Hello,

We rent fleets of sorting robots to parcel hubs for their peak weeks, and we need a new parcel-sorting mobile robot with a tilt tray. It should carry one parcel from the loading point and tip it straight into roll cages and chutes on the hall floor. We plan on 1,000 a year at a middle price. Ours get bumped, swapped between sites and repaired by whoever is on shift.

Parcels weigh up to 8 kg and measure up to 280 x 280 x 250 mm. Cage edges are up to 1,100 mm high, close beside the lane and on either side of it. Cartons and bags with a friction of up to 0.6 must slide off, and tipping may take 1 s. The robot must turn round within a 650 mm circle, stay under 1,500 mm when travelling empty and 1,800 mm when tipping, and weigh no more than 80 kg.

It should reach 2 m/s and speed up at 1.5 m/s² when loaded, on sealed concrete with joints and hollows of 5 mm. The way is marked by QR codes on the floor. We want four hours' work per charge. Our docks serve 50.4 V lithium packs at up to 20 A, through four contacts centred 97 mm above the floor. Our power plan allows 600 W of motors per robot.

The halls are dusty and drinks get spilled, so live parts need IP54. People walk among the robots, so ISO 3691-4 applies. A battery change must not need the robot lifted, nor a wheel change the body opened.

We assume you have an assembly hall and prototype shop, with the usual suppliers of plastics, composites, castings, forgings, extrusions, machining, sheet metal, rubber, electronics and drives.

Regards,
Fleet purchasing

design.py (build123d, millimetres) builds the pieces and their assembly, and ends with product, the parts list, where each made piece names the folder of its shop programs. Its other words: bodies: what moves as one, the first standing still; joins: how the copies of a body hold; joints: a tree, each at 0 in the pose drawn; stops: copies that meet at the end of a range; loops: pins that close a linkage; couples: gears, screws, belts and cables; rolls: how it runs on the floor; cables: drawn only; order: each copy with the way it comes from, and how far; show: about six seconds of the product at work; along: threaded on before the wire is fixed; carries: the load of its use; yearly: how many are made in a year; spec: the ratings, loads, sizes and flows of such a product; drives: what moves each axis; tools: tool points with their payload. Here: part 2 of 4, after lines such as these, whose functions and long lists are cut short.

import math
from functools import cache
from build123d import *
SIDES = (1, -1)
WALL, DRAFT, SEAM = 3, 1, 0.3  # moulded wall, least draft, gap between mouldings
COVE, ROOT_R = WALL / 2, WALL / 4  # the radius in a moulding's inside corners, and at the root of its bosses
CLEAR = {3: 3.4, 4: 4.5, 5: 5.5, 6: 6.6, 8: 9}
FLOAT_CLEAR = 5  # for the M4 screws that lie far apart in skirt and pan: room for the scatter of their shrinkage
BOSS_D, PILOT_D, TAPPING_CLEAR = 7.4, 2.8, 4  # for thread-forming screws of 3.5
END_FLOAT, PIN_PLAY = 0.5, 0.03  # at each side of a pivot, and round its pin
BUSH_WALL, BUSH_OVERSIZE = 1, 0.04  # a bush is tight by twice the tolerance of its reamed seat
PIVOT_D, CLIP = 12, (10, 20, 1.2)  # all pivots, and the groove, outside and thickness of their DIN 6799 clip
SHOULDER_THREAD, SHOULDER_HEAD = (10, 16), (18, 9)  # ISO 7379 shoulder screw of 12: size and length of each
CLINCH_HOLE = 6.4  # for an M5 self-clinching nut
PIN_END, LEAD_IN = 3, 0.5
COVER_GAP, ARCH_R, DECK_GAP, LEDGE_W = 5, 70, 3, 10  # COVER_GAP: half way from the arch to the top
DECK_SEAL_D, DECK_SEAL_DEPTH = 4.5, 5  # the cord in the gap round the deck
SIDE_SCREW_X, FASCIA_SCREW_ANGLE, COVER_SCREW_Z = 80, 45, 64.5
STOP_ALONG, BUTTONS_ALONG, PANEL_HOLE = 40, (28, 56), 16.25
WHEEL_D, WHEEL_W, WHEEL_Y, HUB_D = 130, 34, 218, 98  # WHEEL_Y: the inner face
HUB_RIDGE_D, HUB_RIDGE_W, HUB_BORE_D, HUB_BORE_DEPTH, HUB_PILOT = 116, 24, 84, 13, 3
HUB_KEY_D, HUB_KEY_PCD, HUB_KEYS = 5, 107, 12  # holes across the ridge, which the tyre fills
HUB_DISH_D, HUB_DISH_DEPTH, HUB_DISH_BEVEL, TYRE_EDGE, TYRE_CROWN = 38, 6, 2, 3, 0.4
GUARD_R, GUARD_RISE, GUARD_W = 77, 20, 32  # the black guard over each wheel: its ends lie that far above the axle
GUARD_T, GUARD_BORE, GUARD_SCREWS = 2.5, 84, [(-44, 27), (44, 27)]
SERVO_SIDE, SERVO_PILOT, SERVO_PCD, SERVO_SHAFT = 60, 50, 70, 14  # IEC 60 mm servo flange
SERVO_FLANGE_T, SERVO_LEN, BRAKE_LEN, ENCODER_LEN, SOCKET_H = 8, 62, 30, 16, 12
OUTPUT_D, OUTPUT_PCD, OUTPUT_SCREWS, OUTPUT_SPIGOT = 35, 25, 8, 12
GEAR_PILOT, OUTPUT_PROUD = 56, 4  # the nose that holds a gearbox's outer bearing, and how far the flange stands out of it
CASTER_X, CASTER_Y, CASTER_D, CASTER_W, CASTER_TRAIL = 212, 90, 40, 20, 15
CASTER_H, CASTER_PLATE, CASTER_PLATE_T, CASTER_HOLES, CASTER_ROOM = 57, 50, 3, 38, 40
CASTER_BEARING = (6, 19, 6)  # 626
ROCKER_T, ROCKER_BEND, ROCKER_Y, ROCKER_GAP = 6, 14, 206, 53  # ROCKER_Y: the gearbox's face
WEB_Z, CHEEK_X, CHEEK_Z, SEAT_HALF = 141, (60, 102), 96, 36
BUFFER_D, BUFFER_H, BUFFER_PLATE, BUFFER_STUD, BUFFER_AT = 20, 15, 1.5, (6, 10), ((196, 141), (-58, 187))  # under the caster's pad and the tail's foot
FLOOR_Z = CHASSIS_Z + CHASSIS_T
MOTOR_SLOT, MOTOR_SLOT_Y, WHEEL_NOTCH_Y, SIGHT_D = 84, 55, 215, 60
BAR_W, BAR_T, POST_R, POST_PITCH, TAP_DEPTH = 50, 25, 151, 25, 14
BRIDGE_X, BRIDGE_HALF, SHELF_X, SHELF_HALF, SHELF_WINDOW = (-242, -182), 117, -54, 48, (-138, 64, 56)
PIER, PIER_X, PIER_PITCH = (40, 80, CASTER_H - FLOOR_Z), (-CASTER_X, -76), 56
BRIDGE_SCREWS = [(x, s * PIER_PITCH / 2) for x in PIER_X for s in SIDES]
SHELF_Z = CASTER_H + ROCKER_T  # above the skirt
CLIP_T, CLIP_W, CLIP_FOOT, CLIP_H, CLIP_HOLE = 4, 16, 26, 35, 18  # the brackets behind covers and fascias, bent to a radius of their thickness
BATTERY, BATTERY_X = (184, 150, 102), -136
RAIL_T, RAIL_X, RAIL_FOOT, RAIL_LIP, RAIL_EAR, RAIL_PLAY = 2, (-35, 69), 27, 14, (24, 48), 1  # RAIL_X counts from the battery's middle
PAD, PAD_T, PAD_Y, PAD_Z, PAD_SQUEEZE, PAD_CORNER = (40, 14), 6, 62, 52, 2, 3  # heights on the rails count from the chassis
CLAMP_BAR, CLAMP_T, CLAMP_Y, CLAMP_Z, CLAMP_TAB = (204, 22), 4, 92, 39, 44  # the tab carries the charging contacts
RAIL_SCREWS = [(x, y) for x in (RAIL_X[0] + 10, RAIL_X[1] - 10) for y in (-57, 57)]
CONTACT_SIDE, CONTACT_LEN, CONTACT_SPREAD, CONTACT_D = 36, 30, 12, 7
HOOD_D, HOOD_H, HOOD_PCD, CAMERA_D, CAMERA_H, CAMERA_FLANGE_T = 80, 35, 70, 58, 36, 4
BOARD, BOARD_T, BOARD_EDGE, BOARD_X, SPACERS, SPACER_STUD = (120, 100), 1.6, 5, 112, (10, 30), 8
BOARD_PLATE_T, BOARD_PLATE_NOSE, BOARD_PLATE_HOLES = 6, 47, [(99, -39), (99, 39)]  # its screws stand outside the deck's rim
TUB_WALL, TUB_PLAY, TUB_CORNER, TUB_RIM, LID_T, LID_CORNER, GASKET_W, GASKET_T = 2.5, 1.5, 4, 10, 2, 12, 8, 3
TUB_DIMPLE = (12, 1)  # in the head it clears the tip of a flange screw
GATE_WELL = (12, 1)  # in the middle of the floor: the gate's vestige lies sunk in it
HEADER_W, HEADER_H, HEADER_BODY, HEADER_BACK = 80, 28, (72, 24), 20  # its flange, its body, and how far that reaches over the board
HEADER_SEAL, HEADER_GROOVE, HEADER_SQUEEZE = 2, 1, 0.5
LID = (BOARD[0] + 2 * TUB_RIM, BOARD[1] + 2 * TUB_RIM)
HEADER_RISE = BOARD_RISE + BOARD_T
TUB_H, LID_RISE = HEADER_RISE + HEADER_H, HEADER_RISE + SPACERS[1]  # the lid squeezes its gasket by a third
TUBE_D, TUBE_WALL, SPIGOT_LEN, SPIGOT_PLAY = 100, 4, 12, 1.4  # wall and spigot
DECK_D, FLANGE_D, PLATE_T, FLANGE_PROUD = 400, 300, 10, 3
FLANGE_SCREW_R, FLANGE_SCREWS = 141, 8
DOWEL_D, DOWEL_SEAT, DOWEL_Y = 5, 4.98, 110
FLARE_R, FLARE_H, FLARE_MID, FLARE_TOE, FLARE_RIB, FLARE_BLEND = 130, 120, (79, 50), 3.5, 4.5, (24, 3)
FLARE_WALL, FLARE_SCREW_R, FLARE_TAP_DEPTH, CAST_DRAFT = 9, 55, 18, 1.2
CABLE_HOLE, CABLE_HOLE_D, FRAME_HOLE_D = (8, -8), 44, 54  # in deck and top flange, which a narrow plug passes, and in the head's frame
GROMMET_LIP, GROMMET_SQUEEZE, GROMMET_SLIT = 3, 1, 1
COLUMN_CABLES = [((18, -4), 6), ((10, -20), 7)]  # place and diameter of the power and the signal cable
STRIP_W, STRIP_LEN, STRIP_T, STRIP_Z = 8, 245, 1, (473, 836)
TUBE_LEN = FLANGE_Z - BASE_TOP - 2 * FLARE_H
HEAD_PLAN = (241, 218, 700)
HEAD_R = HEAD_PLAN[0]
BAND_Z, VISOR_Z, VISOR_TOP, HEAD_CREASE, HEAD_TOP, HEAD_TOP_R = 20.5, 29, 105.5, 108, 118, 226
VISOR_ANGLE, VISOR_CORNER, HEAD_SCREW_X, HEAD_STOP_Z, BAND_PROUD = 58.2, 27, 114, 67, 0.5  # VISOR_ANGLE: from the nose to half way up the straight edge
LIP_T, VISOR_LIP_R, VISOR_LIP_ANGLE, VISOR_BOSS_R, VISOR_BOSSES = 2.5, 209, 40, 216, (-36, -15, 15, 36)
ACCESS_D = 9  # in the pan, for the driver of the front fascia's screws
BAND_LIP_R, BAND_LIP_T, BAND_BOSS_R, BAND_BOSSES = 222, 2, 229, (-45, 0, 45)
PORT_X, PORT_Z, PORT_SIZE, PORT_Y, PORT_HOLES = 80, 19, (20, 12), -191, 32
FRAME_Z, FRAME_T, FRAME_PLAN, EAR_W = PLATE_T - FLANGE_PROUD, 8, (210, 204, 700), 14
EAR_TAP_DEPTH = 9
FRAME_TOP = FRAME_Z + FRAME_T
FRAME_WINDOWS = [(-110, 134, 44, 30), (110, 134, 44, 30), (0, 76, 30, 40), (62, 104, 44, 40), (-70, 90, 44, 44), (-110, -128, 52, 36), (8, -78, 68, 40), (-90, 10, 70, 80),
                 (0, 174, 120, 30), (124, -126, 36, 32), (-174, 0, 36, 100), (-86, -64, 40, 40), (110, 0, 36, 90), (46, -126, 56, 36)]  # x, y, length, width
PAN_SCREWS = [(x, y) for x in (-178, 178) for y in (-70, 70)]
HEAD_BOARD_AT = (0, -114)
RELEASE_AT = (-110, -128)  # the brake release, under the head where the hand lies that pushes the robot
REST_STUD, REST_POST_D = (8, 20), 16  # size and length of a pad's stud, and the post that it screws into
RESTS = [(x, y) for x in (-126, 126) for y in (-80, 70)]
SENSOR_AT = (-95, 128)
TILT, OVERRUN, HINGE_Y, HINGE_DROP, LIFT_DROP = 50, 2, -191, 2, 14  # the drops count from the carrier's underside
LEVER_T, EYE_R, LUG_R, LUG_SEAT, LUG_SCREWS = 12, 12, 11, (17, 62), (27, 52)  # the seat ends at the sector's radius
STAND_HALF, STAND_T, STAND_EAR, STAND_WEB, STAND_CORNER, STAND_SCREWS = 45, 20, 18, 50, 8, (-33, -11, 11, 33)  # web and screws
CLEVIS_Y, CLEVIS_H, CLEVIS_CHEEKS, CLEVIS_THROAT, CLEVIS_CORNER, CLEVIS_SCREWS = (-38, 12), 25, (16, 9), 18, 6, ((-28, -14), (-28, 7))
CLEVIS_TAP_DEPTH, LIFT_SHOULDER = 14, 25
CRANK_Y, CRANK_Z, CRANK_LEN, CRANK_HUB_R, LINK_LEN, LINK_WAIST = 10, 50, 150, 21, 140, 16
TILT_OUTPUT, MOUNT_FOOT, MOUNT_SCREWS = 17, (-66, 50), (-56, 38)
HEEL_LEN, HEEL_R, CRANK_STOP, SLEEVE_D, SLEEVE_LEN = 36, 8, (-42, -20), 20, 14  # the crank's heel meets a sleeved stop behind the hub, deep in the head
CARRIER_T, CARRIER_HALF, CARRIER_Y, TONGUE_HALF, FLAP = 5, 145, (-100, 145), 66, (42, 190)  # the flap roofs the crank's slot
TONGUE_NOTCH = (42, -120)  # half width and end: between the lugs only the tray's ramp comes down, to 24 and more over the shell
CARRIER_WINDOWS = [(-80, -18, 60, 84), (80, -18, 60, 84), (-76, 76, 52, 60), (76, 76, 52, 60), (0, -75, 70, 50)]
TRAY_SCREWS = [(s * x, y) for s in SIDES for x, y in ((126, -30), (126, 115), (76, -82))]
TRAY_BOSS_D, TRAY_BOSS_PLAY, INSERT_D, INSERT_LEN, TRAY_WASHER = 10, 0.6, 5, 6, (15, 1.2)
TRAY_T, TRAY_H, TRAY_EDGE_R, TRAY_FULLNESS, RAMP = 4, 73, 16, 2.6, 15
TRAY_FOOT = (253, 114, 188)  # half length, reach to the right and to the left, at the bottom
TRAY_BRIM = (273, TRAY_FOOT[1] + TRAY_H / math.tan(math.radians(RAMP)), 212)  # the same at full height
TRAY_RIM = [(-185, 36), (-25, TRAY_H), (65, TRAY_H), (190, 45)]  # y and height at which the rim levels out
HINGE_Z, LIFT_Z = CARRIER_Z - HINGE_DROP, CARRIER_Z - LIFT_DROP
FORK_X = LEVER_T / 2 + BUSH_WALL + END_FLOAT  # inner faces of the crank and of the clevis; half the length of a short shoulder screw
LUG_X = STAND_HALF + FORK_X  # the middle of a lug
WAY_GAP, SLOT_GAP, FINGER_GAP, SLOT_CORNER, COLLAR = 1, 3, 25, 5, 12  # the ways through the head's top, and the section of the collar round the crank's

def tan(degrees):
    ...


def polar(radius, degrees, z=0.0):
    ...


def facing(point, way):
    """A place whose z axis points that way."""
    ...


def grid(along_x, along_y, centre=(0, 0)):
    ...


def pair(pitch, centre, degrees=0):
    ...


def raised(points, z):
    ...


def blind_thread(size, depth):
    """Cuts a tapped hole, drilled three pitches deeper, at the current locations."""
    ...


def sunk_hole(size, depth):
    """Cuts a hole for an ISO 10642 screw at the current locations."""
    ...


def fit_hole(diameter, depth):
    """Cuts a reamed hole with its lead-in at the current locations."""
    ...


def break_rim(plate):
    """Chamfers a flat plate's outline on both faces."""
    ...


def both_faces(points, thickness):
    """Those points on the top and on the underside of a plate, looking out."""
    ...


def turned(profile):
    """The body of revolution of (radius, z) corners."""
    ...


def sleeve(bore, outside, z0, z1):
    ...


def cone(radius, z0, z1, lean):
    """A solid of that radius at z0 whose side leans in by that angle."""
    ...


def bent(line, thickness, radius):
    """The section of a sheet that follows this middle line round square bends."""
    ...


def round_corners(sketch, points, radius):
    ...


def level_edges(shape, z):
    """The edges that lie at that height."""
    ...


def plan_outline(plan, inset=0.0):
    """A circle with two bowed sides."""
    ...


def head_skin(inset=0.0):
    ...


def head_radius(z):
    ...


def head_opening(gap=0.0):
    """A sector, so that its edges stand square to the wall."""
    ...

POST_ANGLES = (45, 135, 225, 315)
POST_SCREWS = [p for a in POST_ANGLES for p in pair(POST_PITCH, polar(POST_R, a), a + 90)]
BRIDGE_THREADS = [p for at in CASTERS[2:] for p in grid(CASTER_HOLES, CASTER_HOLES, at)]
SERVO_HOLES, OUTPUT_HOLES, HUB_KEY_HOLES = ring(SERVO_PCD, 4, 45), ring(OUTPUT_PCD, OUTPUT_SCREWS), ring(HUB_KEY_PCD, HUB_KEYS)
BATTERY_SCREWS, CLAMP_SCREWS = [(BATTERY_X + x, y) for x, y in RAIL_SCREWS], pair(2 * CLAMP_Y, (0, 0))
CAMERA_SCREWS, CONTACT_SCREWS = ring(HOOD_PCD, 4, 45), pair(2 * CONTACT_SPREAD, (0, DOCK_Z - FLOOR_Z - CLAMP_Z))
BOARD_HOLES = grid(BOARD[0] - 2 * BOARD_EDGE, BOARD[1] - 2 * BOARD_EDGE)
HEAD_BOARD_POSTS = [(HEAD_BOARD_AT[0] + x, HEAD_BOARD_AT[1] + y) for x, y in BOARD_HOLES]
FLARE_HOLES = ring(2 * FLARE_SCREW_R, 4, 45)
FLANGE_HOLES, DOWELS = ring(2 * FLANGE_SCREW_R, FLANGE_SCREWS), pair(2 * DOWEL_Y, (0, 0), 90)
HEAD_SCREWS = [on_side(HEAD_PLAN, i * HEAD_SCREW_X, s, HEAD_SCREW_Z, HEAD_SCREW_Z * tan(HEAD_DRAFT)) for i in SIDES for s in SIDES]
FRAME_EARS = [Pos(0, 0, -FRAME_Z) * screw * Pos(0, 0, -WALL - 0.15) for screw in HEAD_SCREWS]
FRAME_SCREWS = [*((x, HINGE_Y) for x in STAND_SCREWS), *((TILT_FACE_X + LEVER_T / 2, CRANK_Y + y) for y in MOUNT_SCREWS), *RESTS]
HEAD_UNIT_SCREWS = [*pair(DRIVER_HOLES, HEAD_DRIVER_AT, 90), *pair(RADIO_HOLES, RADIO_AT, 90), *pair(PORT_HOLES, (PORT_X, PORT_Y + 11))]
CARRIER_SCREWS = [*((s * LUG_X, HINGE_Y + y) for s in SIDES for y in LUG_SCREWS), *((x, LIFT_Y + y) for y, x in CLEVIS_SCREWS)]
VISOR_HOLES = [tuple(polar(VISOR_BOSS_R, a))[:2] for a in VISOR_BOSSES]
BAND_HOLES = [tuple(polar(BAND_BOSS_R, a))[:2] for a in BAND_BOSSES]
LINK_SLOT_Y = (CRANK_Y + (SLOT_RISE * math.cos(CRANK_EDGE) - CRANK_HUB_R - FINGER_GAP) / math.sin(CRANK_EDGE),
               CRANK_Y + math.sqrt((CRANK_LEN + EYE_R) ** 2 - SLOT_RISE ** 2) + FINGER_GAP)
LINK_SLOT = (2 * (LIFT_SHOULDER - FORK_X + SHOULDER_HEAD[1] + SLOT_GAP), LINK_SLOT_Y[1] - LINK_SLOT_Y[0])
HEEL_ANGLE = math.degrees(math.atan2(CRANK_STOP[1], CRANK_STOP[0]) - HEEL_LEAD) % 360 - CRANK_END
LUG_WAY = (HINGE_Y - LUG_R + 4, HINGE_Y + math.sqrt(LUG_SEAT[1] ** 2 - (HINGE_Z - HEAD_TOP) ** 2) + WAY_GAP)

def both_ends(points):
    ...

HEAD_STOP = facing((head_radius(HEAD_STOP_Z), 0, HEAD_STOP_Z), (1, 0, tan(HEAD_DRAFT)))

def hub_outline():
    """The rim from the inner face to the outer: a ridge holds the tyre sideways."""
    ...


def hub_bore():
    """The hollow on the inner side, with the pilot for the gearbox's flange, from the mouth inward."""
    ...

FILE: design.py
def hub_dish():
    """The dish on the outer side that the screws sit in, from the mouth inward."""
    r, floor = HUB_DISH_D / 2, WHEEL_W - HUB_DISH_DEPTH
    return [(r + HUB_DISH_BEVEL, WHEEL_W), (r, WHEEL_W - HUB_DISH_BEVEL), (r, floor), (0, floor)]


def make_wheel_hub():
    with BuildPart() as hub:
        with BuildSketch(Plane.XZ):
            Polygon(*hub_bore()[::-1], *hub_outline(), *hub_dish(), align=None)
        revolve(axis=Axis.Z)
        with Locations(*raised(OUTPUT_HOLES, WHEEL_W)):
            Hole(CLEAR[4] / 2, WHEEL_W)
        with Locations(*raised(HUB_KEY_HOLES, WHEEL_W)):
            Hole(HUB_KEY_D / 2, WHEEL_W)
    return hub.part


def make_tyre():
    """Moulded on the hub; what runs through the ridge's holes carries the torque."""
    r = WHEEL_D / 2
    with BuildPart() as tyre:
        with BuildSketch(Plane.XZ) as section:
            with BuildLine():
                Polyline((r - TYRE_CROWN, 0), *hub_outline(), (r - TYRE_CROWN, WHEEL_W))
                ThreePointArc((r - TYRE_CROWN, 0), (r, WHEEL_W / 2), (r - TYRE_CROWN, WHEEL_W))
            make_face()
            round_corners(section, [(r, 0), (r, WHEEL_W)], TYRE_EDGE)
        revolve(axis=Axis.Z)
        with Locations(*raised(HUB_KEY_HOLES, WHEEL_W / 2)):
            Cylinder(HUB_KEY_D / 2, HUB_RIDGE_W)
    return tyre.part


def make_wheel_guard():
    """Rides on the rocker, and keeps what the tyre throws up out of the base. The axle is z, and y is up."""
    lean, inner = GUARD_W * tan(DRAFT), GUARD_R - GUARD_T
    with BuildPart() as guard:
        with BuildSketch(Plane.XZ) as section:
            Polygon((GUARD_BORE / 2, 0), (GUARD_R, 0), (GUARD_R - lean, GUARD_W), (inner + lean / 2, GUARD_W), (inner - lean / 2, GUARD_T), (GUARD_BORE / 2 + 0.1, GUARD_T), align=None)
            round_corners(section, [(inner, GUARD_T)], GUARD_T / 2)
        revolve(axis=Axis.Z, revolution_arc=180)
        with BuildSketch(Plane.YZ):
            Polygon((GUARD_RISE, 0), (GUARD_R + 1, 0), (GUARD_R + 1, GUARD_W), (GUARD_RISE + lean, GUARD_W), align=None)
        extrude(amount=GUARD_R + 1, both=True, mode=Mode.INTERSECT)
        with Locations(*raised(GUARD_SCREWS, GUARD_T)):
            Hole(CLEAR[4] / 2, GUARD_T)
    return guard.part


def make_caster_bridge():
    """A flat T: the rear casters hang under its arms, and the battery slides out over it."""
    half = [(SHELF_X, SHELF_HALF), (BRIDGE_X[1], SHELF_HALF), (BRIDGE_X[1], BRIDGE_HALF), (BRIDGE_X[0], BRIDGE_HALF)]
    with BuildPart() as bridge:
        with BuildSketch() as outline:
            Polygon(*half, *((x, -y) for x, y in half[::-1]), align=None)
            fillet(outline.vertices(), 6)
            with Locations((SHELF_WINDOW[0], 0)):
                RectangleRounded(*SHELF_WINDOW[1:], 8, mode=Mode.SUBTRACT)
        extrude(amount=ROCKER_T)
        with Locations(*raised(BRIDGE_SCREWS, ROCKER_T)):
            sunk_hole(6, ROCKER_T)
        with Locations(*raised(BRIDGE_THREADS, ROCKER_T)):
            Hole(5 / 2, ROCKER_T)
    return bridge.part


def make_bridge_pier():
    with BuildPart() as pier:
        with BuildSketch():
            Rectangle(*PIER[:2])
            with Locations(*pair(PIER_PITCH, (0, 0), 90)):
                Circle(CLEAR[6] / 2, mode=Mode.SUBTRACT)
        extrude(amount=PIER[2])
    return pier.part


def make_cover_bracket():
    """The upright's outer face is x = 0 and the foot points to -x."""
    t = CLIP_T
    with BuildPart() as bracket:
        with BuildSketch(Plane.XZ):
            add(bent([(-CLIP_FOOT, t / 2), (-t / 2, t / 2), (-t / 2, CLIP_H)], t, t))
        extrude(amount=CLIP_W / 2, both=True)
        fillet(bracket.edges().filter_by(Axis.Z).group_by(Axis.X)[0] + bracket.edges().filter_by(Axis.X).group_by(Axis.Z)[-1], 3)
        with Locations((-CLIP_HOLE, 0, t)):
            Hole(CLEAR[4] / 2, t)
        with Locations(facing((0, 0, COVER_SCREW_Z - FLOOR_Z), (1, 0, 0))):
            Hole(4 / 2, t)
    return bracket.part


def make_camera_hood():
    """Shuts the sight hole off from the inside of the base. It is open to the floor, so the camera's glass looks down and is wiped from below."""
    with BuildPart() as hood:
        with BuildSketch():
            Circle(HOOD_D / 2)
            Circle(SIGHT_D / 2, mode=Mode.SUBTRACT)
            with Locations(*CAMERA_SCREWS):
                Circle(CLEAR[5] / 2, mode=Mode.SUBTRACT)
        extrude(amount=HOOD_H)
    return hood.part


def make_left_battery_rail():
    """A channel that the battery slides into from behind, as far as the ear at its front end. The ear at its rear end takes the clamp bar."""
    t, (reach, ear_h) = RAIL_T, RAIL_EAR
    x, y, top = BATTERY[0] / 2 + PAD_T - PAD_SQUEEZE + t / 2, BATTERY[1] / 2 + RAIL_PLAY + t / 2, SHELF_Z - FLOOR_Z + BATTERY[2] + RAIL_PLAY + t / 2
    rear = (t - BATTERY[0]) / 2
    with BuildPart() as rail:
        with BuildSketch(Plane.YZ.offset(RAIL_X[0])):
            add(bent([(y - RAIL_LIP, top), (y, top), (y, t / 2), (y - RAIL_FOOT, t / 2)], t, t))
        extrude(amount=RAIL_X[1] - RAIL_X[0])
        with BuildSketch(Plane.XY.offset(PAD_Z)):
            add(bent([(0, y), (x, y), (x, y - reach)], t, t))
        extrude(amount=ear_h / 2, both=True)
        with BuildSketch(Plane.XY.offset(CLAMP_Z)):
            add(bent([(0, y), (rear, y), (rear, CLAMP_BAR[0] / 2)], t, t))
        extrude(amount=CLAMP_BAR[1] / 2, both=True)
        with Locations(facing((rear + t / 2, CLAMP_Y, CLAMP_Z), (1, 0, 0))):
            Hole(CLINCH_HOLE / 2, t)
        with Locations(*raised(RAIL_SCREWS, t)):
            Hole(CLEAR[4] / 2, t)
        with BuildSketch(Plane.XZ.offset(-y)):
            with Locations((sum(RAIL_X) / 2, top / 2)):
                RectangleRounded(RAIL_X[1] - RAIL_X[0] - 40, top - 50, 8)
        extrude(amount=t, both=True, mode=Mode.SUBTRACT)
    return rail.part


def make_right_battery_rail():
    with BuildPart() as rail:
        add(make_left_battery_rail())
        mirror(about=Plane.XZ, mode=Mode.REPLACE)
    return rail.part


def make_battery_clamp():
    """Its two screws draw the battery against the pads, and its tab carries the charging contacts. The battery lies under z = 0."""
    with BuildPart() as clamp:
        with BuildSketch() as outline:
            Rectangle(*CLAMP_BAR)
            with Locations((0, CONTACT_SCREWS[0][1])):
                Rectangle(CLAMP_TAB, CONTACT_SIDE)
            fillet(outline.vertices(), 4)
            with Locations(*CLAMP_SCREWS):
                Circle(CLEAR[5] / 2, mode=Mode.SUBTRACT)
        extrude(amount=CLAMP_T)
        with Locations(*(facing((x, y, 0), (0, 0, -1)) for x, y in CONTACT_SCREWS)):
            sunk_hole(4, CLAMP_T)
    return clamp.part


def make_battery_pad():
    with BuildPart() as pad:
        with BuildSketch():
            RectangleRounded(*PAD, PAD_CORNER)
        extrude(amount=PAD_T)
    return pad.part


def make_board_plate():
    """Carries the base's two boards and the safety relay, and draws out with them at the front once their plugs are pulled."""
    with BuildPart() as plate:
        with BuildSketch():
            with Locations((BOARD_PLATE_NOSE / 2, 0)):
                RectangleRounded(BOARD[0] + BOARD_PLATE_NOSE, BOARD[1], 4)
        extrude(amount=BOARD_PLATE_T)
        for diameter, holes in ((3, BOARD_HOLES), (CLEAR[5], BOARD_PLATE_HOLES)):
            with Locations(*raised(holes, BOARD_PLATE_T)):
                Hole(diameter / 2, BOARD_PLATE_T)
    return plate.part


def tub_body(grow):
    """The room in a board's tub, or with its wall the outside."""
    with BuildPart() as part:
        with BuildSketch(Plane.XY.offset(TUB_WALL - grow)):
            RectangleRounded(*(side + 2 * (TUB_PLAY + grow) for side in BOARD), TUB_CORNER + grow)
        extrude(amount=TUB_H - TUB_WALL + grow, taper=-DRAFT)
        fillet(level_edges(part, TUB_WALL - grow), TUB_WALL / 2 + grow)
        add(cone(GATE_WELL[0] / 2 + TUB_WALL - grow, TUB_WALL - grow, TUB_WALL - grow + GATE_WELL[1], 60), mode=Mode.SUBTRACT)
    return part.part


def header_outline(grow, x0, x1):
    """The header's flange, which tapers down to the board at z = 0, grown at its sides and foot and drawn from x0 to x1."""
    half = HEADER_W / 2 + grow
    foot = [(s * (half - (HEADER_H + grow) * tan(2 * DRAFT)), -grow) for s in SIDES]
    with BuildPart() as part:
        with BuildSketch(Plane.YZ.offset(x0)) as outline:
            Polygon(*foot[::-1], (half, HEADER_H), (-half, HEADER_H), align=None)
            round_corners(outline, foot, 2 + grow)
        extrude(amount=x1 - x0)
    return part.part


def tub_notch():
    """The header comes down into it with its board, and wedges its seal tight."""
    return Pos(BOARD[0] / 2, 0, HEADER_RISE) * header_outline(HEADER_SEAL - HEADER_SQUEEZE, -TUB_RIM, 2 * TUB_RIM)


def make_board_tub():
    """Clear, so that the board's pilot lamp shows."""
    with BuildPart() as tub:
        add(tub_body(TUB_WALL))
        with BuildSketch(Plane.XY.offset(TUB_H)):
            RectangleRounded(*LID, LID_CORNER)
        extrude(amount=-TUB_WALL)
        fillet(tub.faces().filter_by(Plane.XY).sort_by(Axis.Z)[-2].inner_wires()[0].edges(), TUB_WALL / 2)
        add([tub_body(0), tub_notch()], mode=Mode.SUBTRACT)
        with Locations(*raised(BOARD_HOLES, TUB_WALL)):
            Hole(CLEAR[3] / 2, TUB_WALL)
        with Locations((-HEAD_BOARD_AT[0], -FLANGE_SCREW_R - HEAD_BOARD_AT[1])):
            add(cone(TUB_DIMPLE[0] / 2, 0, TUB_DIMPLE[1], 45), mode=Mode.SUBTRACT)
    return tub.part


def make_tub_lid():
    with BuildPart() as lid:
        with BuildSketch():
            RectangleRounded(*LID, LID_CORNER)
            with Locations(*BOARD_HOLES):
                Circle(CLEAR[3] / 2, mode=Mode.SUBTRACT)
        extrude(amount=LID_T)
    return lid.part


def make_tub_gasket():
    """Soft EPDM foam, drawn at its free thickness. It runs over the tub's rim and the header's flange."""
    with BuildPart() as gasket:
        with BuildSketch():
            RectangleRounded(*LID, LID_CORNER)
            RectangleRounded(*(side - 2 * GASKET_W for side in LID), LID_CORNER - GASKET_W, mode=Mode.SUBTRACT)
        extrude(amount=GASKET_T)
    return gasket.part


def bare_board():
    with BuildPart() as board:
        with BuildSketch():
            Rectangle(*BOARD)
            with Locations(*BOARD_HOLES):
                Circle(3.2 / 2, mode=Mode.SUBTRACT)
        extrude(amount=BOARD_T)
    return board.part


def make_power_board():
    return bare_board()


def make_controller_board():
    return bare_board()


def make_head_board():
    return bare_board()


# ---------------------------------------------------------------- column
def make_column_tube():
    with BuildPart() as tube:
        with BuildSketch():
            Circle(TUBE_D / 2)
            Circle(TUBE_D / 2 - TUBE_WALL, mode=Mode.SUBTRACT)
        extrude(amount=TUBE_LEN)
    return tube.part


def flare_section(z):
    """The sleeve with four diagonal ribs; the blend between them narrows toward the tube."""
    grow, share = (FLARE_H - z) * tan(CAST_DRAFT), z / FLARE_H
    with BuildSketch() as section:
        Circle(TUBE_D / 2 + grow)
        for angle in POST_ANGLES[:2]:
            Rectangle(2 * FLARE_R + 10, FLARE_RIB + 2 * grow, rotation=angle)
        fillet([v for v in section.vertices() if math.hypot(v.X, v.Y) < TUBE_D and min(abs(v.X), abs(v.Y)) > 1], FLARE_BLEND[0] + (FLARE_BLEND[1] - FLARE_BLEND[0]) * share)
    return Pos(0, 0, z) * section.sketch


def flare_body(base=0.0):
    """The flare's outside, from its base to the tube."""
    with BuildPart() as body:
        loft([flare_section(base + k * (FLARE_H - base) / 3).face() for k in range(4)])
        with BuildSketch(Plane.XZ):
            with BuildLine():
                tip = (TUBE_D / 2 + 0.5, FLARE_H)
                Polyline(tip, (0, FLARE_H), (0, base), (FLARE_R - base * tan(CAST_DRAFT), base), (FLARE_R - FLARE_TOE * tan(CAST_DRAFT), FLARE_TOE))
                ThreePointArc((FLARE_R - FLARE_TOE * tan(CAST_DRAFT), FLARE_TOE), FLARE_MID, tip)
            make_face()
        revolve(axis=Axis.Z, mode=Mode.INTERSECT)
    return body.part


def flare_bore(base=0.0):
    return cone(TUBE_D / 2 - FLARE_WALL + (FLARE_H - base) * tan(CAST_DRAFT), base, FLARE_H + SPIGOT_LEN + 25, CAST_DRAFT)


def flare_spigot():
    """Enters the tube and backs the weld."""
    return cone(TUBE_D / 2 - TUBE_WALL - SPIGOT_PLAY / 2, FLARE_H, FLARE_H + SPIGOT_LEN, 2 * CAST_DRAFT)


def make_column_flare():
    with BuildPart() as flare:
        add([flare_body(), flare_spigot()])
        add(flare_bore(), mode=Mode.SUBTRACT)
        with Locations(*(facing((x, y, 0), (0, 0, -1)) for x, y in FLARE_HOLES)):
            blind_thread(8, FLARE_TAP_DEPTH)
    return flare.part


def make_deck(chamfered=True):
    with BuildPart() as deck:
        with BuildSketch():
            Circle(DECK_D / 2)
            with Locations(CABLE_HOLE):
                Circle(CABLE_HOLE_D / 2, mode=Mode.SUBTRACT)
        extrude(amount=PLATE_T)
        if chamfered:
            break_rim(deck)
        with Locations(*raised(POST_SCREWS, PLATE_T)):
            sunk_hole(6, PLATE_T)
        with Locations(*(facing((x, y, 0), (0, 0, -1)) for x, y in FLARE_HOLES)):
            sunk_hole(8, PLATE_T)
    return deck.part


def make_top_flange(chamfered=True):
    with BuildPart() as flange:
        with BuildSketch():
            Circle(FLANGE_D / 2)
            with Locations(CABLE_HOLE):
                Circle(CABLE_HOLE_D / 2, mode=Mode.SUBTRACT)
        extrude(amount=PLATE_T)
        if chamfered:
            break_rim(flange)
        with Locations(*raised(FLARE_HOLES, PLATE_T)):
            sunk_hole(8, PLATE_T)
        with Locations(*raised(FLANGE_HOLES, PLATE_T)):
            Hole(CLEAR[5] / 2, PLATE_T)
        with Locations(*raised(DOWELS, PLATE_T)):
            fit_hole(DOWEL_SEAT, PLATE_T)
    return flange.part


def make_column_strip():
    with BuildPart() as strip:
        with BuildSketch():
            SlotOverall(STRIP_LEN, STRIP_W)
        extrude(amount=STRIP_T)
    return strip.part


# ---------------------------------------------------------------- covers of the head
def above(z):
    return Solid.make_box(700, 700, 200, Plane((-350, -350, z)))


def bosses(places, z0, z1):
    """Drafted screw bosses from their roots at z0 to their ends at z1."""
    with BuildPart() as part:
        with BuildSketch(Plane.XY.offset(z1)):
            with Locations(*places):
                Circle(BOSS_D / 2)
        extrude(amount=z0 - z1, taper=-DRAFT)
    return part.part


def port_slot():
    with BuildPart() as slot:
        with BuildSketch(Plane.XZ.offset(HEAD_PLAN[1] - 15)):
            with Locations((PORT_X, PORT_Z)):
                SlotOverall(*PORT_SIZE)
        extrude(amount=90)
    return slot.part


def make_head_shell(drilled=True):
    seat = VISOR_TOP - SEAM
    with BuildPart() as shell:
        add(head_skin() & above(0))
        add(head_skin(WALL), mode=Mode.SUBTRACT)
        add([head_opening(), head_opening().mirror(Plane.YZ)], mode=Mode.SUBTRACT)
        add(bosses(both_ends(VISOR_HOLES), HEAD_TOP - WALL + 0.5, seat))
        with Locations(*raised(both_ends(VISOR_HOLES), seat)):
            Hole(PILOT_D / 2, HEAD_TOP - 0.7 * WALL - seat)
        # ways for the hinge and its lugs, the crank and link, the rest pads and the level sensor
        with BuildSketch(Plane.XY.offset(HEAD_TOP)):
            with Locations(*((s * (STAND_HALF - STAND_EAR / 2), HINGE_Y) for s in SIDES)):
                RectangleRounded(STAND_EAR + 2 * WAY_GAP, STAND_T + 2 * WAY_GAP, WAY_GAP)
            with Locations(*((s * LUG_X, sum(LUG_WAY) / 2) for s in SIDES)):
                RectangleRounded(LEVER_T + 2 * WAY_GAP, LUG_WAY[1] - LUG_WAY[0], WAY_GAP / 2)
            with Locations((0, sum(LINK_SLOT_Y) / 2)):
                RectangleRounded(*LINK_SLOT, SLOT_CORNER)
            with Locations(*RESTS):
                Circle(CLEAR[REST_STUD[0]] / 2)
            with Locations(SENSOR_AT):
                Circle(12.4 / 2)
        extrude(amount=-2 * WALL, mode=Mode.SUBTRACT)
        add(port_slot(), mode=Mode.SUBTRACT)
        if drilled:
            with Locations(*HEAD_SCREWS):
                Hole(CLEAR[4] / 2, 2 * WALL)
    return shell.part


def make_slot_collar():
    """Keeps spills on the head's top, and fingers while the tray is down, from the crank's slot; it is too soft to pinch."""
    with BuildPart() as collar:
        with BuildSketch():
            RectangleRounded(*(side + 2 * COLLAR for side in LINK_SLOT), SLOT_CORNER + COLLAR)
            RectangleRounded(*LINK_SLOT, SLOT_CORNER, mode=Mode.SUBTRACT)
        extrude(amount=COLLAR)
    return collar.part


@cache
def visor_room():
    """Inside a head fascia: open at the top, but for the lip that screws to the shell."""
    top = VISOR_TOP - SEAM
    with BuildPart() as room:
        add(head_skin(WALL))
        with BuildSketch(Plane.XY.offset(top - LIP_T)):
            Polygon((0, 0), tuple(polar(2 * HEAD_R, -VISOR_LIP_ANGLE))[:2], tuple(polar(2 * HEAD_R, VISOR_LIP_ANGLE))[:2], align=None)
            Circle(VISOR_LIP_R, mode=Mode.SUBTRACT)
            with Locations(*VISOR_HOLES):
                Circle(TAPPING_CLEAR / 2, mode=Mode.SUBTRACT)
        extrude(amount=HEAD_TOP - top + LIP_T, mode=Mode.SUBTRACT)
        fillet(level_edges(room, top - LIP_T).filter_by(GeomType.CIRCLE).group_by(SortBy.RADIUS)[-1], COVE)
    return room.part


@cache
def visor_face():
    return head_skin() & head_opening(SEAM) & above(VISOR_Z + SEAM / 2)


def make_rear_head_fascia():
    with BuildPart() as fascia:
        add(visor_face())
        add(visor_room(), mode=Mode.SUBTRACT)
    return fascia.part


def make_front_head_fascia():
    with BuildPart() as fascia:
        add(make_rear_head_fascia())
        with Locations(HEAD_STOP):
            Hole(PANEL_HOLE / 2, 2 * WALL)
    return fascia.part


BAND_INNER_R = head_radius(VISOR_Z) + BAND_PROUD - LIP_T


def make_light_band():
    with BuildPart() as band:
        with BuildSketch(Plane.XZ) as section:
            corner = (BAND_INNER_R - 0.1, BAND_Z + BAND_LIP_T)
            Polygon((BAND_LIP_R, BAND_Z), (head_radius(BAND_Z) + BAND_PROUD, BAND_Z), (BAND_INNER_R + LIP_T, VISOR_Z), (BAND_INNER_R, VISOR_Z),
                    corner, (BAND_LIP_R + 0.1, BAND_Z + BAND_LIP_T), align=None)
            round_corners(section, [corner], LIP_T / 2)
        revolve(axis=Axis.Z)
        add(head_opening(SEAM), mode=Mode.INTERSECT)
        with Locations(*raised(BAND_HOLES, VISOR_Z)):
            Hole(TAPPING_CLEAR / 2)
    return band.part

def make_head_pan():
    inner = head_radius(BAND_Z) - LIP_T
    with BuildPart() as rim:
        add(turned([(0, 0), (HEAD_R, 0), (head_radius(BAND_Z), BAND_Z), (inner, BAND_Z), (inner - (BAND_Z - WALL) * tan(DRAFT), WALL), (0, WALL)]))
        fillet(level_edges(rim, WALL), COVE)
        add(head_opening(SEAM), mode=Mode.INTERSECT)
    with BuildPart() as pan:
        with BuildSketch():
            add(plan_outline(HEAD_PLAN, WALL + SEAM + 0.2))
        extrude(amount=WALL)
        add([rim.part, rim.part.mirror(Plane.YZ)])
        add(bosses(both_ends(BAND_HOLES), WALL, BAND_Z))
        with Locations(*PAN_SCREWS):
            add(cone(5, WALL, FRAME_Z, 2 * DRAFT))
        fillet([edge for edge in level_edges(pan, WALL) if edge.is_closed], ROOT_R)
        with Locations(*raised(both_ends(BAND_HOLES), BAND_Z)):
            add(cone(PILOT_D / 2 - 0.1, 0.7 * WALL - BAND_Z, 0, -DRAFT / 2), mode=Mode.SUBTRACT)
        with Locations(*PAN_SCREWS):
            Hole(FLOAT_CLEAR / 2)
        with Locations(*raised(VISOR_HOLES, WALL)):
            Hole(ACCESS_D / 2, WALL)
        with Locations((*RELEASE_AT, WALL)):
            Hole(PANEL_HOLE / 2, WALL)
        Hole(FLANGE_D / 2 + 0.5)
    return pan.part


# ---------------------------------------------------------------- frame of the head and tilt linkage
def make_head_frame():
    with BuildPart() as frame:
        with BuildSketch() as outline:
            add(plan_outline(FRAME_PLAN))
            for ear in map(Plane, FRAME_EARS):
                with Locations(Location(tuple(ear.origin)[:2], math.degrees(math.atan2(ear.z_dir.Y, ear.z_dir.X)))):
                    Rectangle(42, EAR_W, align=(Align.MAX, Align.CENTER))
            fillet(outline.vertices(), 2)
            for x, y, length, width in FRAME_WINDOWS:
                with Locations((x, y)):
                    RectangleRounded(length, width, 8, mode=Mode.SUBTRACT)
            with Locations(CABLE_HOLE):
                Circle(FRAME_HOLE_D / 2, mode=Mode.SUBTRACT)
        extrude(amount=FRAME_T)
        with Locations(*FRAME_EARS):
            blind_thread(4, EAR_TAP_DEPTH)
        with Locations(*(facing((x, y, 0), (0, 0, -1)) for x, y in FRAME_SCREWS)):
            sunk_hole(6, FRAME_T)
        with Locations(*(facing((x, y, 0), (0, 0, -1)) for x, y in DOWELS)):
            fit_hole(DOWEL_D + 0.1, FRAME_T)
        for diameter, holes in ((5, FLANGE_HOLES), (4, PAN_SCREWS + HEAD_UNIT_SCREWS), (3, HEAD_BOARD_POSTS)):
            with Locations(*raised(holes, FRAME_T)):
                Hole(diameter / 2, FRAME_T)
    return frame.part


def make_hinge_stand():
    """One piece with two ears, so that the threads of the two hinge screws lie in line. It stands on z = 0."""
    rise, size = HINGE_Z - FRAME_TOP, SHOULDER_THREAD[0]
    with BuildPart() as stand:
        with BuildSketch(Plane.YZ):
            Rectangle(STAND_T, rise, align=(Align.CENTER, Align.MIN))
            with Locations((0, rise)):
                Circle(STAND_T / 2)
                Circle(size / 2, mode=Mode.SUBTRACT)
        extrude(amount=STAND_HALF, both=True)
        with BuildSketch(Plane.XZ):
            with Locations((0, STAND_WEB)):
                RectangleRounded(2 * (STAND_HALF - STAND_EAR), rise, STAND_CORNER, align=(Align.CENTER, Align.MIN))
        extrude(amount=STAND_T, both=True, mode=Mode.SUBTRACT)
        with Locations(*(facing((x, 0, 0), (0, 0, -1)) for x in STAND_SCREWS)):
            blind_thread(6, TAP_DEPTH)
    return stand.part


def mount_outline(stock=0.0):
    """With that stock under its foot."""
    drop, (near, far) = CRANK_Z - FRAME_TOP, MOUNT_FOOT
    with BuildSketch() as outline:
        crown = [(SEAT_HALF, SEAT_HALF), (-SEAT_HALF, SEAT_HALF)]
        Polygon((near, -drop - stock), (far, -drop - stock), (far, 22 - drop), *crown, (near, 22 - drop), align=None)
        round_corners(outline, crown, 8)
    return outline.sketch


def make_motor_mount():
    with BuildPart() as mount:
        extrude(mount_outline(), amount=LEVER_T)
        with Locations(facing((0, 0, 0), (0, 0, -1))):
            CounterSinkHole(GEAR_PILOT / 2 + 0.02, GEAR_PILOT / 2 + LEAD_IN, LEVER_T, counter_sink_angle=90)
        for diameter, holes in ((CLEAR[5], SERVO_HOLES), (SHOULDER_THREAD[0], [CRANK_STOP])):
            with Locations(*raised(holes, LEVER_T)):
                Hole(diameter / 2, LEVER_T)
        with Locations(*(facing((x, FRAME_TOP - CRANK_Z, LEVER_T / 2), (0, -1, 0)) for x in MOUNT_SCREWS)):
            blind_thread(6, TAP_DEPTH)
    return mount.part


def make_rest_post():
    height = HEAD_TOP - WALL - FRAME_TOP
    with BuildPart() as post:
        with BuildSketch():
            Circle(REST_POST_D / 2)
        extrude(amount=height)
        chamfer(post.edges().filter_by(GeomType.CIRCLE), 0.5)
        with Locations(facing((0, 0, 0), (0, 0, -1))):
            blind_thread(6, TAP_DEPTH)
        with Locations((0, 0, height)):
            blind_thread(*REST_STUD)
    return post.part


def tapered_arm(r0, r1, length):
    """Two eyes joined by their tangents."""
    angle = math.degrees(math.acos((r0 - r1) / length))
    a, b = polar(r0, angle), polar(r1, angle) + Vector(length, 0)
    with BuildSketch() as arm:
        with BuildLine():
            ThreePointArc(a, (-r0, 0), (a.X, -a.Y))
            Line((a.X, -a.Y), (b.X, -b.Y))
            ThreePointArc((b.X, -b.Y), (length + r1, 0), b)
            Line(b, a)
        make_face()
    return arm.sketch


def make_crank():
    with BuildPart() as crank:
        with BuildSketch() as outline:
            add(tapered_arm(CRANK_HUB_R, EYE_R, CRANK_LEN))
            add(tapered_arm(CRANK_HUB_R, HEEL_R, HEEL_LEN), rotation=HEEL_ANGLE)
            round_corners(outline, [polar(CRANK_HUB_R, HEEL_ANGLE / 2)], HEEL_R)
        extrude(amount=LEVER_T)
        with Locations(*both_faces([(0, 0)], LEVER_T)):
            fit_hole(OUTPUT_SPIGOT, LEVER_T)
        for diameter, holes in ((CLEAR[4], OUTPUT_HOLES), (SHOULDER_THREAD[0], [(CRANK_LEN, 0)])):
            with Locations(*raised(holes, LEVER_T)):
                Hole(diameter / 2, LEVER_T)
    return crank.part


def make_link():
    eyes = [(0, 0), (LINK_LEN, 0)]
    with BuildPart() as link:
        with BuildSketch() as outline:
            with Locations(*eyes):
                Circle(EYE_R)
            with Locations((LINK_LEN / 2, 0)):
                Rectangle(LINK_LEN, LINK_WAIST)
            fillet([v for v in outline.vertices() if abs(v.Y) > 1], 20)
        extrude(amount=LEVER_T)
        with Locations(*both_faces(eyes, LEVER_T)):
            fit_hole(PIVOT_D + 2 * BUSH_WALL, LEVER_T)
    return link.part


def lug_outline(stock=0.0):
    """A sector about the hinge, whose lower corner stays under the shell when the tray is tipped; with that stock on the seat that the carrier lies on."""
    toe, radius = LUG_SEAT
    low = -TILT - OVERRUN - math.degrees(math.asin((HINGE_Z - HEAD_TOP + WALL + WAY_GAP) / radius))
    corner, tangent = tuple(polar(radius, low))[:2], tuple(polar(LUG_R, low - math.degrees(math.acos(LUG_R / radius))))[:2]
    with BuildSketch() as outline:
        Polygon(tangent, corner, (radius + 1, corner[1]), (radius + 1, HINGE_DROP + stock), (toe, HINGE_DROP + stock), (toe, HINGE_DROP), (LUG_R + 2, 0), (0, 0), align=None)
        Circle(radius, mode=Mode.INTERSECT)
        Circle(LUG_R)
    return outline.sketch


def make_tray_lug():
    with BuildPart() as lug:
        extrude(lug_outline(), amount=LEVER_T)
        with Locations(*both_faces([(0, 0)], LEVER_T)):
            fit_hole(PIVOT_D + 2 * BUSH_WALL, LEVER_T)
        with Locations(*(facing((x, HINGE_DROP, LEVER_T / 2), (0, 1, 0)) for x in LUG_SCREWS)):
            blind_thread(5, TAP_DEPTH)
    return lug.part


def make_lift_clevis():
    """The lift screw lies along z: it passes the thin cheek, and its shoulder seats on the thick one."""
    (back, front), (thick, thin) = CLEVIS_Y, CLEVIS_CHEEKS
    with BuildPart() as clevis:
        with BuildSketch(Plane.XY.offset(-FORK_X - thick)):
            with Locations((back, LIFT_DROP)):
                Rectangle(front - back, CLEVIS_H, align=(Align.MIN, Align.MAX))
            Circle(SHOULDER_THREAD[0] / 2, mode=Mode.SUBTRACT)
        extrude(amount=thick + 2 * FORK_X + thin)
        with BuildSketch(Plane.XZ):
            RectangleRounded(2 * CLEVIS_THROAT, 2 * FORK_X, CLEVIS_CORNER)
        extrude(amount=CLEVIS_H, both=True, mode=Mode.SUBTRACT)
        with Locations((0, 0, FORK_X + thin)):
            fit_hole(PIVOT_D, thin)
        with Locations(*(facing((x, LIFT_DROP, z), (0, 1, 0)) for x, z in CLEVIS_SCREWS)):
            blind_thread(5, CLEVIS_TAP_DEPTH)
    return clevis.part


def make_tray_carrier():
    (near, far), tongue = CARRIER_Y, HINGE_Y + LUG_SEAT[0]
    half = [TONGUE_NOTCH, (TONGUE_NOTCH[0], tongue), (TONGUE_HALF, tongue), (TONGUE_HALF, near), (CARRIER_HALF, near), (CARRIER_HALF, far), (FLAP[0], far), FLAP]
    with BuildPart() as carrier:
        with BuildSketch() as outline:
            Polygon(*half, *((-x, y) for x, y in half[::-1]), align=None)
            fillet(outline.vertices(), 8)
            for x, y, length, width in CARRIER_WINDOWS:
                with Locations((x, y)):
                    RectangleRounded(length, width, 10, mode=Mode.SUBTRACT)
            with Locations(*TRAY_SCREWS):
                Circle((TRAY_BOSS_D + TRAY_BOSS_PLAY) / 2, mode=Mode.SUBTRACT)
        extrude(amount=CARRIER_T)
        with Locations(*raised(CARRIER_SCREWS, CARRIER_T)):
            sunk_hole(5, CARRIER_T)
    return carrier.part


def tray_wall(degrees, z):
    """A point of the tray's outer wall: a full oval that reaches further to the right, where it is a ramp."""
    length, right, left = (foot + (brim - foot) * z / TRAY_H for foot, brim in zip(TRAY_FOOT, TRAY_BRIM))
    way = polar(1, degrees)
    full = (abs(way.X) ** TRAY_FULLNESS + abs(way.Y) ** TRAY_FULLNESS) ** (-1 / TRAY_FULLNESS)
    return Vector(length * full * way.X, (left if way.Y > 0 else right) * full * way.Y, z)


def rim_height(y):
    """High at the ends and low at the sides."""
    (y0, z0), (y1, z1) = TRAY_RIM[:2] if y < 0 else TRAY_RIM[2:]
    share = min(max((y - y0) / (y1 - y0), 0), 1)
    return z0 + (z1 - z0) * share ** 2 * (3 - 2 * share)


def tray_lean(degrees, z):
    """The level way out of the wall at that point, and the wall's slope."""
    along = tray_wall(degrees + 0.5, z) - tray_wall(degrees - 0.5, z)
    out = Vector(along.Y, -along.X).normalized()
    return out, math.degrees(math.atan2(1, (tray_wall(degrees, z + 1) - tray_wall(degrees, z)).dot(out)))


def tray_section(degrees):
    """Three points on each arc of the section: the bend under the floor, the lower and the upper half of the round rim, the bend on the floor."""
    def arc(centre, out, radius, start, end):
        return [centre + out * p.X + Vector(0, 0, p.Y) for p in (polar(radius, a) for a in (start, (start + end) / 2, end))]

    out, slope = tray_lean(degrees, 0)
    bend = tray_wall(degrees, 0) - out * TRAY_EDGE_R * tan(slope / 2) + Vector(0, 0, TRAY_EDGE_R)
    z, r = TRAY_H, TRAY_T / 2
    for _ in range(30):  # where the wall meets the rim
        way, lean = tray_lean(degrees, z)
        nose = tray_wall(degrees, z) + way * polar(r, lean + 90).X + Vector(0, 0, polar(r, lean + 90).Y)
        z += (rim_height(nose.Y) - r - nose.Z) / 2
    return (arc(bend, out, TRAY_EDGE_R, -90, slope - 90), arc(nose, way, r, lean - 90, 0),
            arc(nose, way, r, 0, lean + 90), arc(bend, out, TRAY_EDGE_R - TRAY_T, slope - 90, -90))


def tray_ring(points):
    """The closed curve through these points of the front half."""
    half = Edge.make_spline(points, tangents=[Vector(1, 0), Vector(-1, 0)], parameters=list(range(len(points))))
    return Wire([half, half.mirror(Plane.YZ)])


TRAY_STATIONS = range(-90, 91, 10)


@cache
def tray_skins():
    """The faces under and over the rim's outermost line, and that line."""
    sections = [tray_section(degrees) for degrees in TRAY_STATIONS]
    under, chin, brow, over = ([tray_ring([section[k][n] for section in sections]) for n in range(3)] for k in range(4))
    lofted = lambda *strips: [face for rings in strips for face in Shell.make_loft(rings).faces()]
    return [Face(under[0]), *lofted(under, [under[2], chin[0]], chin)], [*lofted(brow, [brow[2], over[0]], over), Face(over[2])], brow[0]


def tray_bosses():
    """They stand in the carrier's holes, as deep as it is thick, and take the inserts."""
    with BuildPart() as part:
        with BuildSketch():
            with Locations(*TRAY_SCREWS):
                Circle(TRAY_BOSS_D / 2)
        extrude(amount=-CARRIER_T, taper=DRAFT)
    return part.part


def insert_holes():
    with BuildPart() as part:
        with Locations(*raised(TRAY_SCREWS, -CARRIER_T)):
            Cylinder(INSERT_D / 2, INSERT_LEN + 0.5, align=(Align.CENTER, Align.CENTER, Align.MIN))
    return part.part


def make_tray():
    lower, upper, _ = tray_skins()
    with BuildPart() as tray:
        add(Solid(Shell(lower + upper)))
        add(tray_bosses())
        add(insert_holes(), mode=Mode.SUBTRACT)
    return tray.part


# ---------------------------------------------------------------- bought: standard parts
SOCKET_KEY = {3: 2.5, 4: 3, 5: 4, 6: 5, 7: 5}
CAP_HEAD, LOW_HEAD = {4: 7, 5: 8.5}, (9, 1.5)
PAN_HEAD = {3: (5.6, 2.4), 3.5: (6.6, 2.9), 4: (8, 3.1)}


def screw(head, size, length, key=None, point=0.5):
    """head: its outline from the shank to the axis. With a key it has a hexagon socket, else a cross recess."""
    r, top = size / 2, head[-1][1]
    with BuildPart() as part:
        with BuildSketch(Plane.XZ):
            Polygon((0, -length), (max(r - point, 0.35), -length), (r, point - length), *head, align=None)
        revolve(axis=Axis.Z)
        with BuildSketch(Plane.XY.offset(top)):
            if key:
                RegularPolygon(key / 2, 6, major_radius=False)
            else:
                Rectangle(size, size / 4)
                Rectangle(size / 4, size)
        extrude(amount=-0.4 * size, mode=Mode.SUBTRACT)
    return part.part


def cap_screw(size, length):
    r = CAP_HEAD[size] / 2
    return screw([(size / 2, 0), (r, 0), (r, 0.9 * size), (r - 0.1 * size, size), (0, size)], size, length, SOCKET_KEY[size])


def button_screw(size, length):
    r, h = 0.95 * size, 0.55 * size
    return screw([(size / 2, 0), (r, 0), (r, 0.15 * h), (0.9 * r, 0.4 * h), (0.42 * r, h), (0, h)], size, length, SOCKET_KEY[size - 1])


def sunk_screw(size, length):
    return screw([(size / 2, -0.62 * size), (1.12 * size, 0), (0, 0)], size, length, SOCKET_KEY.get(size - 1, 2))


def pan_screw(size, length, point=0.4):
    d, h = PAN_HEAD[size]
    return screw([(size / 2, 0), (d / 2, 0), (d / 2, 0.45 * h), (0.31 * d, h), (0, h)], size, length, point=point)


def low_screw(size, length):
    d, h = LOW_HEAD
    return screw([(size / 2, 0), (d / 2, 0), (d / 2, h - 0.4), (d / 2 - 0.4, h), (0, h)], size, length, 2)


def shoulder_screw(length):
    """Its shoulder, of that length, seats on z = 0."""
    (size, reach), (d, h), r = SHOULDER_THREAD, SHOULDER_HEAD, (PIVOT_D - PIN_PLAY) / 2
    return screw([(size / 2, 0), (r, 0), (r, length), (d / 2, length), (d / 2, length + h - 0.8), (d / 2 - 0.8, length + h), (0, length + h)], size, reach, 6, point=1)


def e_clip():
    groove, outside, thickness = CLIP
    with BuildPart() as clip:
        with BuildSketch():
            Circle(outside / 2)
            Circle(groove / 2, mode=Mode.SUBTRACT)
            Rectangle(outside, 0.86 * groove, align=(Align.MIN, Align.CENTER), mode=Mode.SUBTRACT)
        extrude(amount=thickness)
    return clip.part


def flanged_bush(bore, length):
    """The flange lies on z = 0, the sleeve under it."""
    r, outside = bore / 2, (bore + BUSH_OVERSIZE) / 2 + BUSH_WALL
    return turned([(r, BUSH_WALL - length), (outside, BUSH_WALL - length), (outside, 0), (r + 4, 0), (r + 4, BUSH_WALL), (r, BUSH_WALL)])


def hexagon(across, bore, z0, z1):
    with BuildPart() as part:
        with BuildSketch(Plane.XY.offset(z0)):
            RegularPolygon(across / 2, 6, major_radius=False)
            if bore:
                Circle(bore / 2, mode=Mode.SUBTRACT)
        extrude(amount=z1 - z0)
    return part.part


def spacer(length):
    with BuildPart() as part:
        add(hexagon(5.5, 0, 0, length))
        Cylinder(1.5, SPACER_STUD, align=(Align.CENTER, Align.CENTER, Align.MAX))
        with Locations((0, 0, length)):
            Hole(1.5, 7)
    return part.part


def rubber_buffer(diameter, height):
    """The rubber, bonded to the plate of its stud."""
    return turned([(0, BUFFER_PLATE), (diameter / 2, BUFFER_PLATE), (diameter / 2, height), (0, height)])


def grommet():
    """Its groove takes a plate that lies on z = 0. The cables are laid in through slits, which the hole squeezes shut."""
    root, lip, panel = (CABLE_HOLE_D + GROMMET_SQUEEZE) / 2, CABLE_HOLE_D / 2 + GROMMET_LIP, PLATE_T
    with BuildPart() as part:
        add(turned([(0, -GROMMET_LIP), (root - 1, -GROMMET_LIP), (lip, -1), (lip, 0), (root, 0),
                    (root, panel), (lip, panel), (lip, panel + 1), (root - 1, panel + GROMMET_LIP), (0, panel + GROMMET_LIP)]))
        with BuildSketch():
            for riser, diameter in COLUMN_CABLES:
                at = Vector(riser) - Vector(CABLE_HOLE)
                with Locations(at):
                    Circle(diameter / 2)
                SlotCenterPoint(2.2 * at, at, GROMMET_SLIT)
        extrude(amount=2 * panel, both=True, mode=Mode.SUBTRACT)
    return part.part


def deck_seal():
    """Drawn at its free diameter; the covers squeeze it by nearly a third."""
    with BuildPart() as part:
        Torus((DECK_D + DECK_GAP) / 2, DECK_SEAL_D / 2)
    return part.part


def buffer_stud(diameter, size, length):
    return turned([(0, -length), (size / 2, -length), (size / 2, 0), (diameter / 2, 0), (diameter / 2, BUFFER_PLATE), (0, BUFFER_PLATE)])


# ---------------------------------------------------------------- bought: drives, all inner sizes
STANDING, HANGING = (Align.CENTER, Align.CENTER, Align.MIN), (Align.CENTER, Align.CENTER, Align.MAX)
STATOR_D, ROTOR_D, TAIL_D, SHAFT_LEN, COUPLING_D, SUN_D, CARRIER_DISC_D, RING_D = 48, 28, 8, 26, 24, 8, 44, 47
MOTOR_SOCKET_Z, SEAL_W, GEAR_BEARING = -42, 5, (30, RING_D, 9)  # 61906, 5 kN static


def servo_section(relief):
    with BuildSketch() as section:
        RectangleRounded(SERVO_SIDE, SERVO_SIDE, 5)
        with Locations(*(Location(polar(SERVO_PCD / 2 + 8 * relief, a), (0, 0, a)) for a in POST_ANGLES)):
            if relief:
                SlotCenterToCenter(16, 10, mode=Mode.SUBTRACT)
            else:
                Circle(CLEAR[5] / 2, mode=Mode.SUBTRACT)
    return section.sketch


def socket(z, width, depth):
    """A keyed socket on the +y side of a servo."""
    with Locations((0, SERVO_SIDE / 2 + SOCKET_H / 2 - 2, z)):
        Box(width, SOCKET_H + 4, depth)


def servo_housing():
    """The shaft points to +z from the flange's face."""
    with BuildPart() as part:
        extrude(servo_section(False), amount=-SERVO_FLANGE_T)
        extrude(servo_section(True), amount=-SERVO_LEN)
        Cylinder(SERVO_PILOT / 2, 3, align=STANDING)
        socket(MOTOR_SOCKET_Z, 20, 16)
        add(turned([(0, 3), (SERVO_SHAFT / 2 + 0.03, 3), (SERVO_SHAFT / 2 + 0.03, -10), (STATOR_D / 2, -10), (STATOR_D / 2, -54),
                    (TAIL_D / 2 + 0.03, -54), (TAIL_D / 2 + 0.03, -SERVO_LEN), (0, -SERVO_LEN)]), mode=Mode.SUBTRACT)
    return part.part


def shaft_key(play, z0, z1):
    """DIN 6885 key, 5 x 5, on the servo's shaft."""
    return Solid.make_box(5 + play, SERVO_SHAFT / 2 + 2 + play, z1 - z0, Plane((-(5 + play) / 2, 0, z0)))


def servo_rotor():
    tail, r = -SERVO_LEN - BRAKE_LEN - 8, SERVO_SHAFT / 2
    with BuildPart() as part:
        add(turned([(0, tail), (TAIL_D / 2, tail), (TAIL_D / 2, -53.9), (r, -53.9), (r, -48), (ROTOR_D / 2, -48), (ROTOR_D / 2, -16),
                    (r + 2, -16), (r + 2, -10.1), (r, -10.1), (r, SHAFT_LEN), (0, SHAFT_LEN)]))
        add(shaft_key(0, SHAFT_LEN - 18, SHAFT_LEN - 2))
    return part.part


def servo_brake():
    with BuildPart() as part:
        extrude(servo_section(True), amount=-BRAKE_LEN)
        socket(-BRAKE_LEN / 2, 12, 12)
        Hole(TAIL_D / 2 + 0.03)
    return part.part


def servo_encoder():
    with BuildPart() as part:
        Cylinder(SERVO_SIDE / 2 - 1, ENCODER_LEN, align=HANGING)
        chamfer(part.edges().sort_by(Axis.Z)[0], 2)
        socket(-ENCODER_LEN / 2 + 1, 14, 12)
        Hole(TAIL_D / 2 + 0.03, 10)
    return part.part


def bearing_places(length, output):
    """The z of a gearbox's two bearings: one in its nose, close to the load, and one behind the planets."""
    return output - OUTPUT_PROUD - SEAL_W - GEAR_BEARING[2], SHAFT_LEN - length - GEAR_BEARING[2] - 1


def gear_housing(length, output):
    """The mounting face is z = 0; the servo's pilot enters at the far end. Planets and teeth aren't drawn"""
    nose, back = output - OUTPUT_PROUD, bearing_places(length, output)[1]
    with BuildPart() as part:
        with BuildSketch():
            RectangleRounded(SERVO_SIDE, SERVO_SIDE, 5)
        extrude(amount=-length)
        add(turned([(0, 0), (GEAR_PILOT / 2, 0), (GEAR_PILOT / 2, nose - 1), (GEAR_PILOT / 2 - 1, nose), (0, nose)]))
        add(turned([(0, nose), (22.5, nose), (22.5, nose - SEAL_W), (RING_D / 2, nose - SEAL_W), (RING_D / 2, back), (COUPLING_D / 2 + 1, back),
                    (COUPLING_D / 2 + 1, 4 - length), (SERVO_PILOT / 2 + 0.02, 4 - length), (SERVO_PILOT / 2 + 0.02, -length), (0, -length)]), mode=Mode.SUBTRACT)
        with Locations(*raised(SERVO_HOLES, 0), *raised(SERVO_HOLES, -length)):
            Hole(5 / 2, 12)
    return part.part


def gear_carrier(length, output, spigot):
    (front, back), (bore, _, width) = bearing_places(length, output), GEAR_BEARING
    neck, disc, flange, hollow, sun = bore / 2, CARRIER_DISC_D / 2, OUTPUT_D / 2, COUPLING_D / 2 + 0.5, SUN_D / 2 + 0.5
    with BuildPart() as part:
        add(turned([(hollow, back + 0.1), (neck, back + 0.1), (neck, back + width + 0.05), (disc, back + width + 0.05), (disc, front - 0.05), (neck, front - 0.05),
                    (neck, front + width + 0.05), (flange, front + width + 0.05), (flange, output - 0.3), (flange - 0.3, output), (0, output),
                    (0, front - 1), (sun, front - 1), (sun, SHAFT_LEN + 1.1 - length), (hollow, SHAFT_LEN + 1.1 - length)]))
        with Locations(*raised(OUTPUT_HOLES, output)):
            Hole(4 / 2, 10)
        if spigot:
            with Locations((0, 0, output)):
                Cylinder(OUTPUT_SPIGOT / 2 - 0.01, 5, align=STANDING)
    return part.part


def lip_seal():
    """35 x 45 x 5; the lip is drawn at its free diameter."""
    r = OUTPUT_D / 2
    return turned([(22.5, 0), (22.5, 5), (r + 0.5, 5), (r - 0.6, 2), (r + 0.4, 0.6), (r + 1.4, 0.6), (r + 1.6, 3.6), (21, 3.6), (21, 0)])


def gear_sun(length, output):
    """The sun pinion with the keyed hub that takes the servo's shaft."""
    top, tip, r = SHAFT_LEN - length, bearing_places(length, output)[0] - 2, SERVO_SHAFT / 2 + 0.01
    with BuildPart() as part:
        add(turned([(r, 4.1 - length), (COUPLING_D / 2, 4.1 - length), (COUPLING_D / 2, top + 0.9), (SUN_D / 2, top + 0.9), (SUN_D / 2, tip), (0, tip), (0, top + 0.1), (r, top + 0.1)]))
        add(shaft_key(0.03, -length, top - 1), mode=Mode.SUBTRACT)
    return part.part


def caster_plate():
    """The casters' parts stand on the floor, under their swivel."""
    with BuildPart() as part:
        with BuildSketch(Plane.XY.offset(CASTER_H)):
            RectangleRounded(CASTER_PLATE, CASTER_PLATE, 5)
            with Locations(*grid(CASTER_HOLES, CASTER_HOLES)):
                Circle(CLEAR[5] / 2, mode=Mode.SUBTRACT)
        extrude(amount=-CASTER_PLATE_T)
        add(turned([(0, 42), (9, 42), (9, 43.9), (6, 43.9), (6, 49.05), (19, 49.05), (19, CASTER_H - CASTER_PLATE_T), (0, CASTER_H - CASTER_PLATE_T)]))
    return part.part


def caster_fork():
    axle = (-CASTER_TRAIL, CASTER_D / 2)
    with BuildPart() as part:
        add(sleeve(12.06, 38, 44, 49))
        for side in SIDES:
            with BuildSketch(Plane.XZ.offset(side * (CASTER_W / 2 + 0.2))):
                Polygon((axle[0] - 6, axle[1]), (axle[0] + 5.5, axle[1] - 2), (13, 41), (13, 45), (-13, 45), align=None)
                with Locations(axle):
                    Circle(6)
            extrude(amount=side * 2.5)
        with Locations((axle[0], 0, axle[1])):
            Cylinder(CASTER_BEARING[0] / 2, CASTER_W + 7, rotation=(90, 0, 0))
    return part.part


def caster_wheel():
    with BuildPart() as part:
        Cylinder(CASTER_D / 2, CASTER_W)
        fillet(part.edges().filter_by(GeomType.CIRCLE), 3)
        with Locations(*(facing((0, 0, s * CASTER_W / 2), (0, 0, s)) for s in SIDES)):
            CounterBoreHole(CASTER_BEARING[0], CASTER_BEARING[1] / 2, CASTER_BEARING[2], CASTER_W)
    return part.part
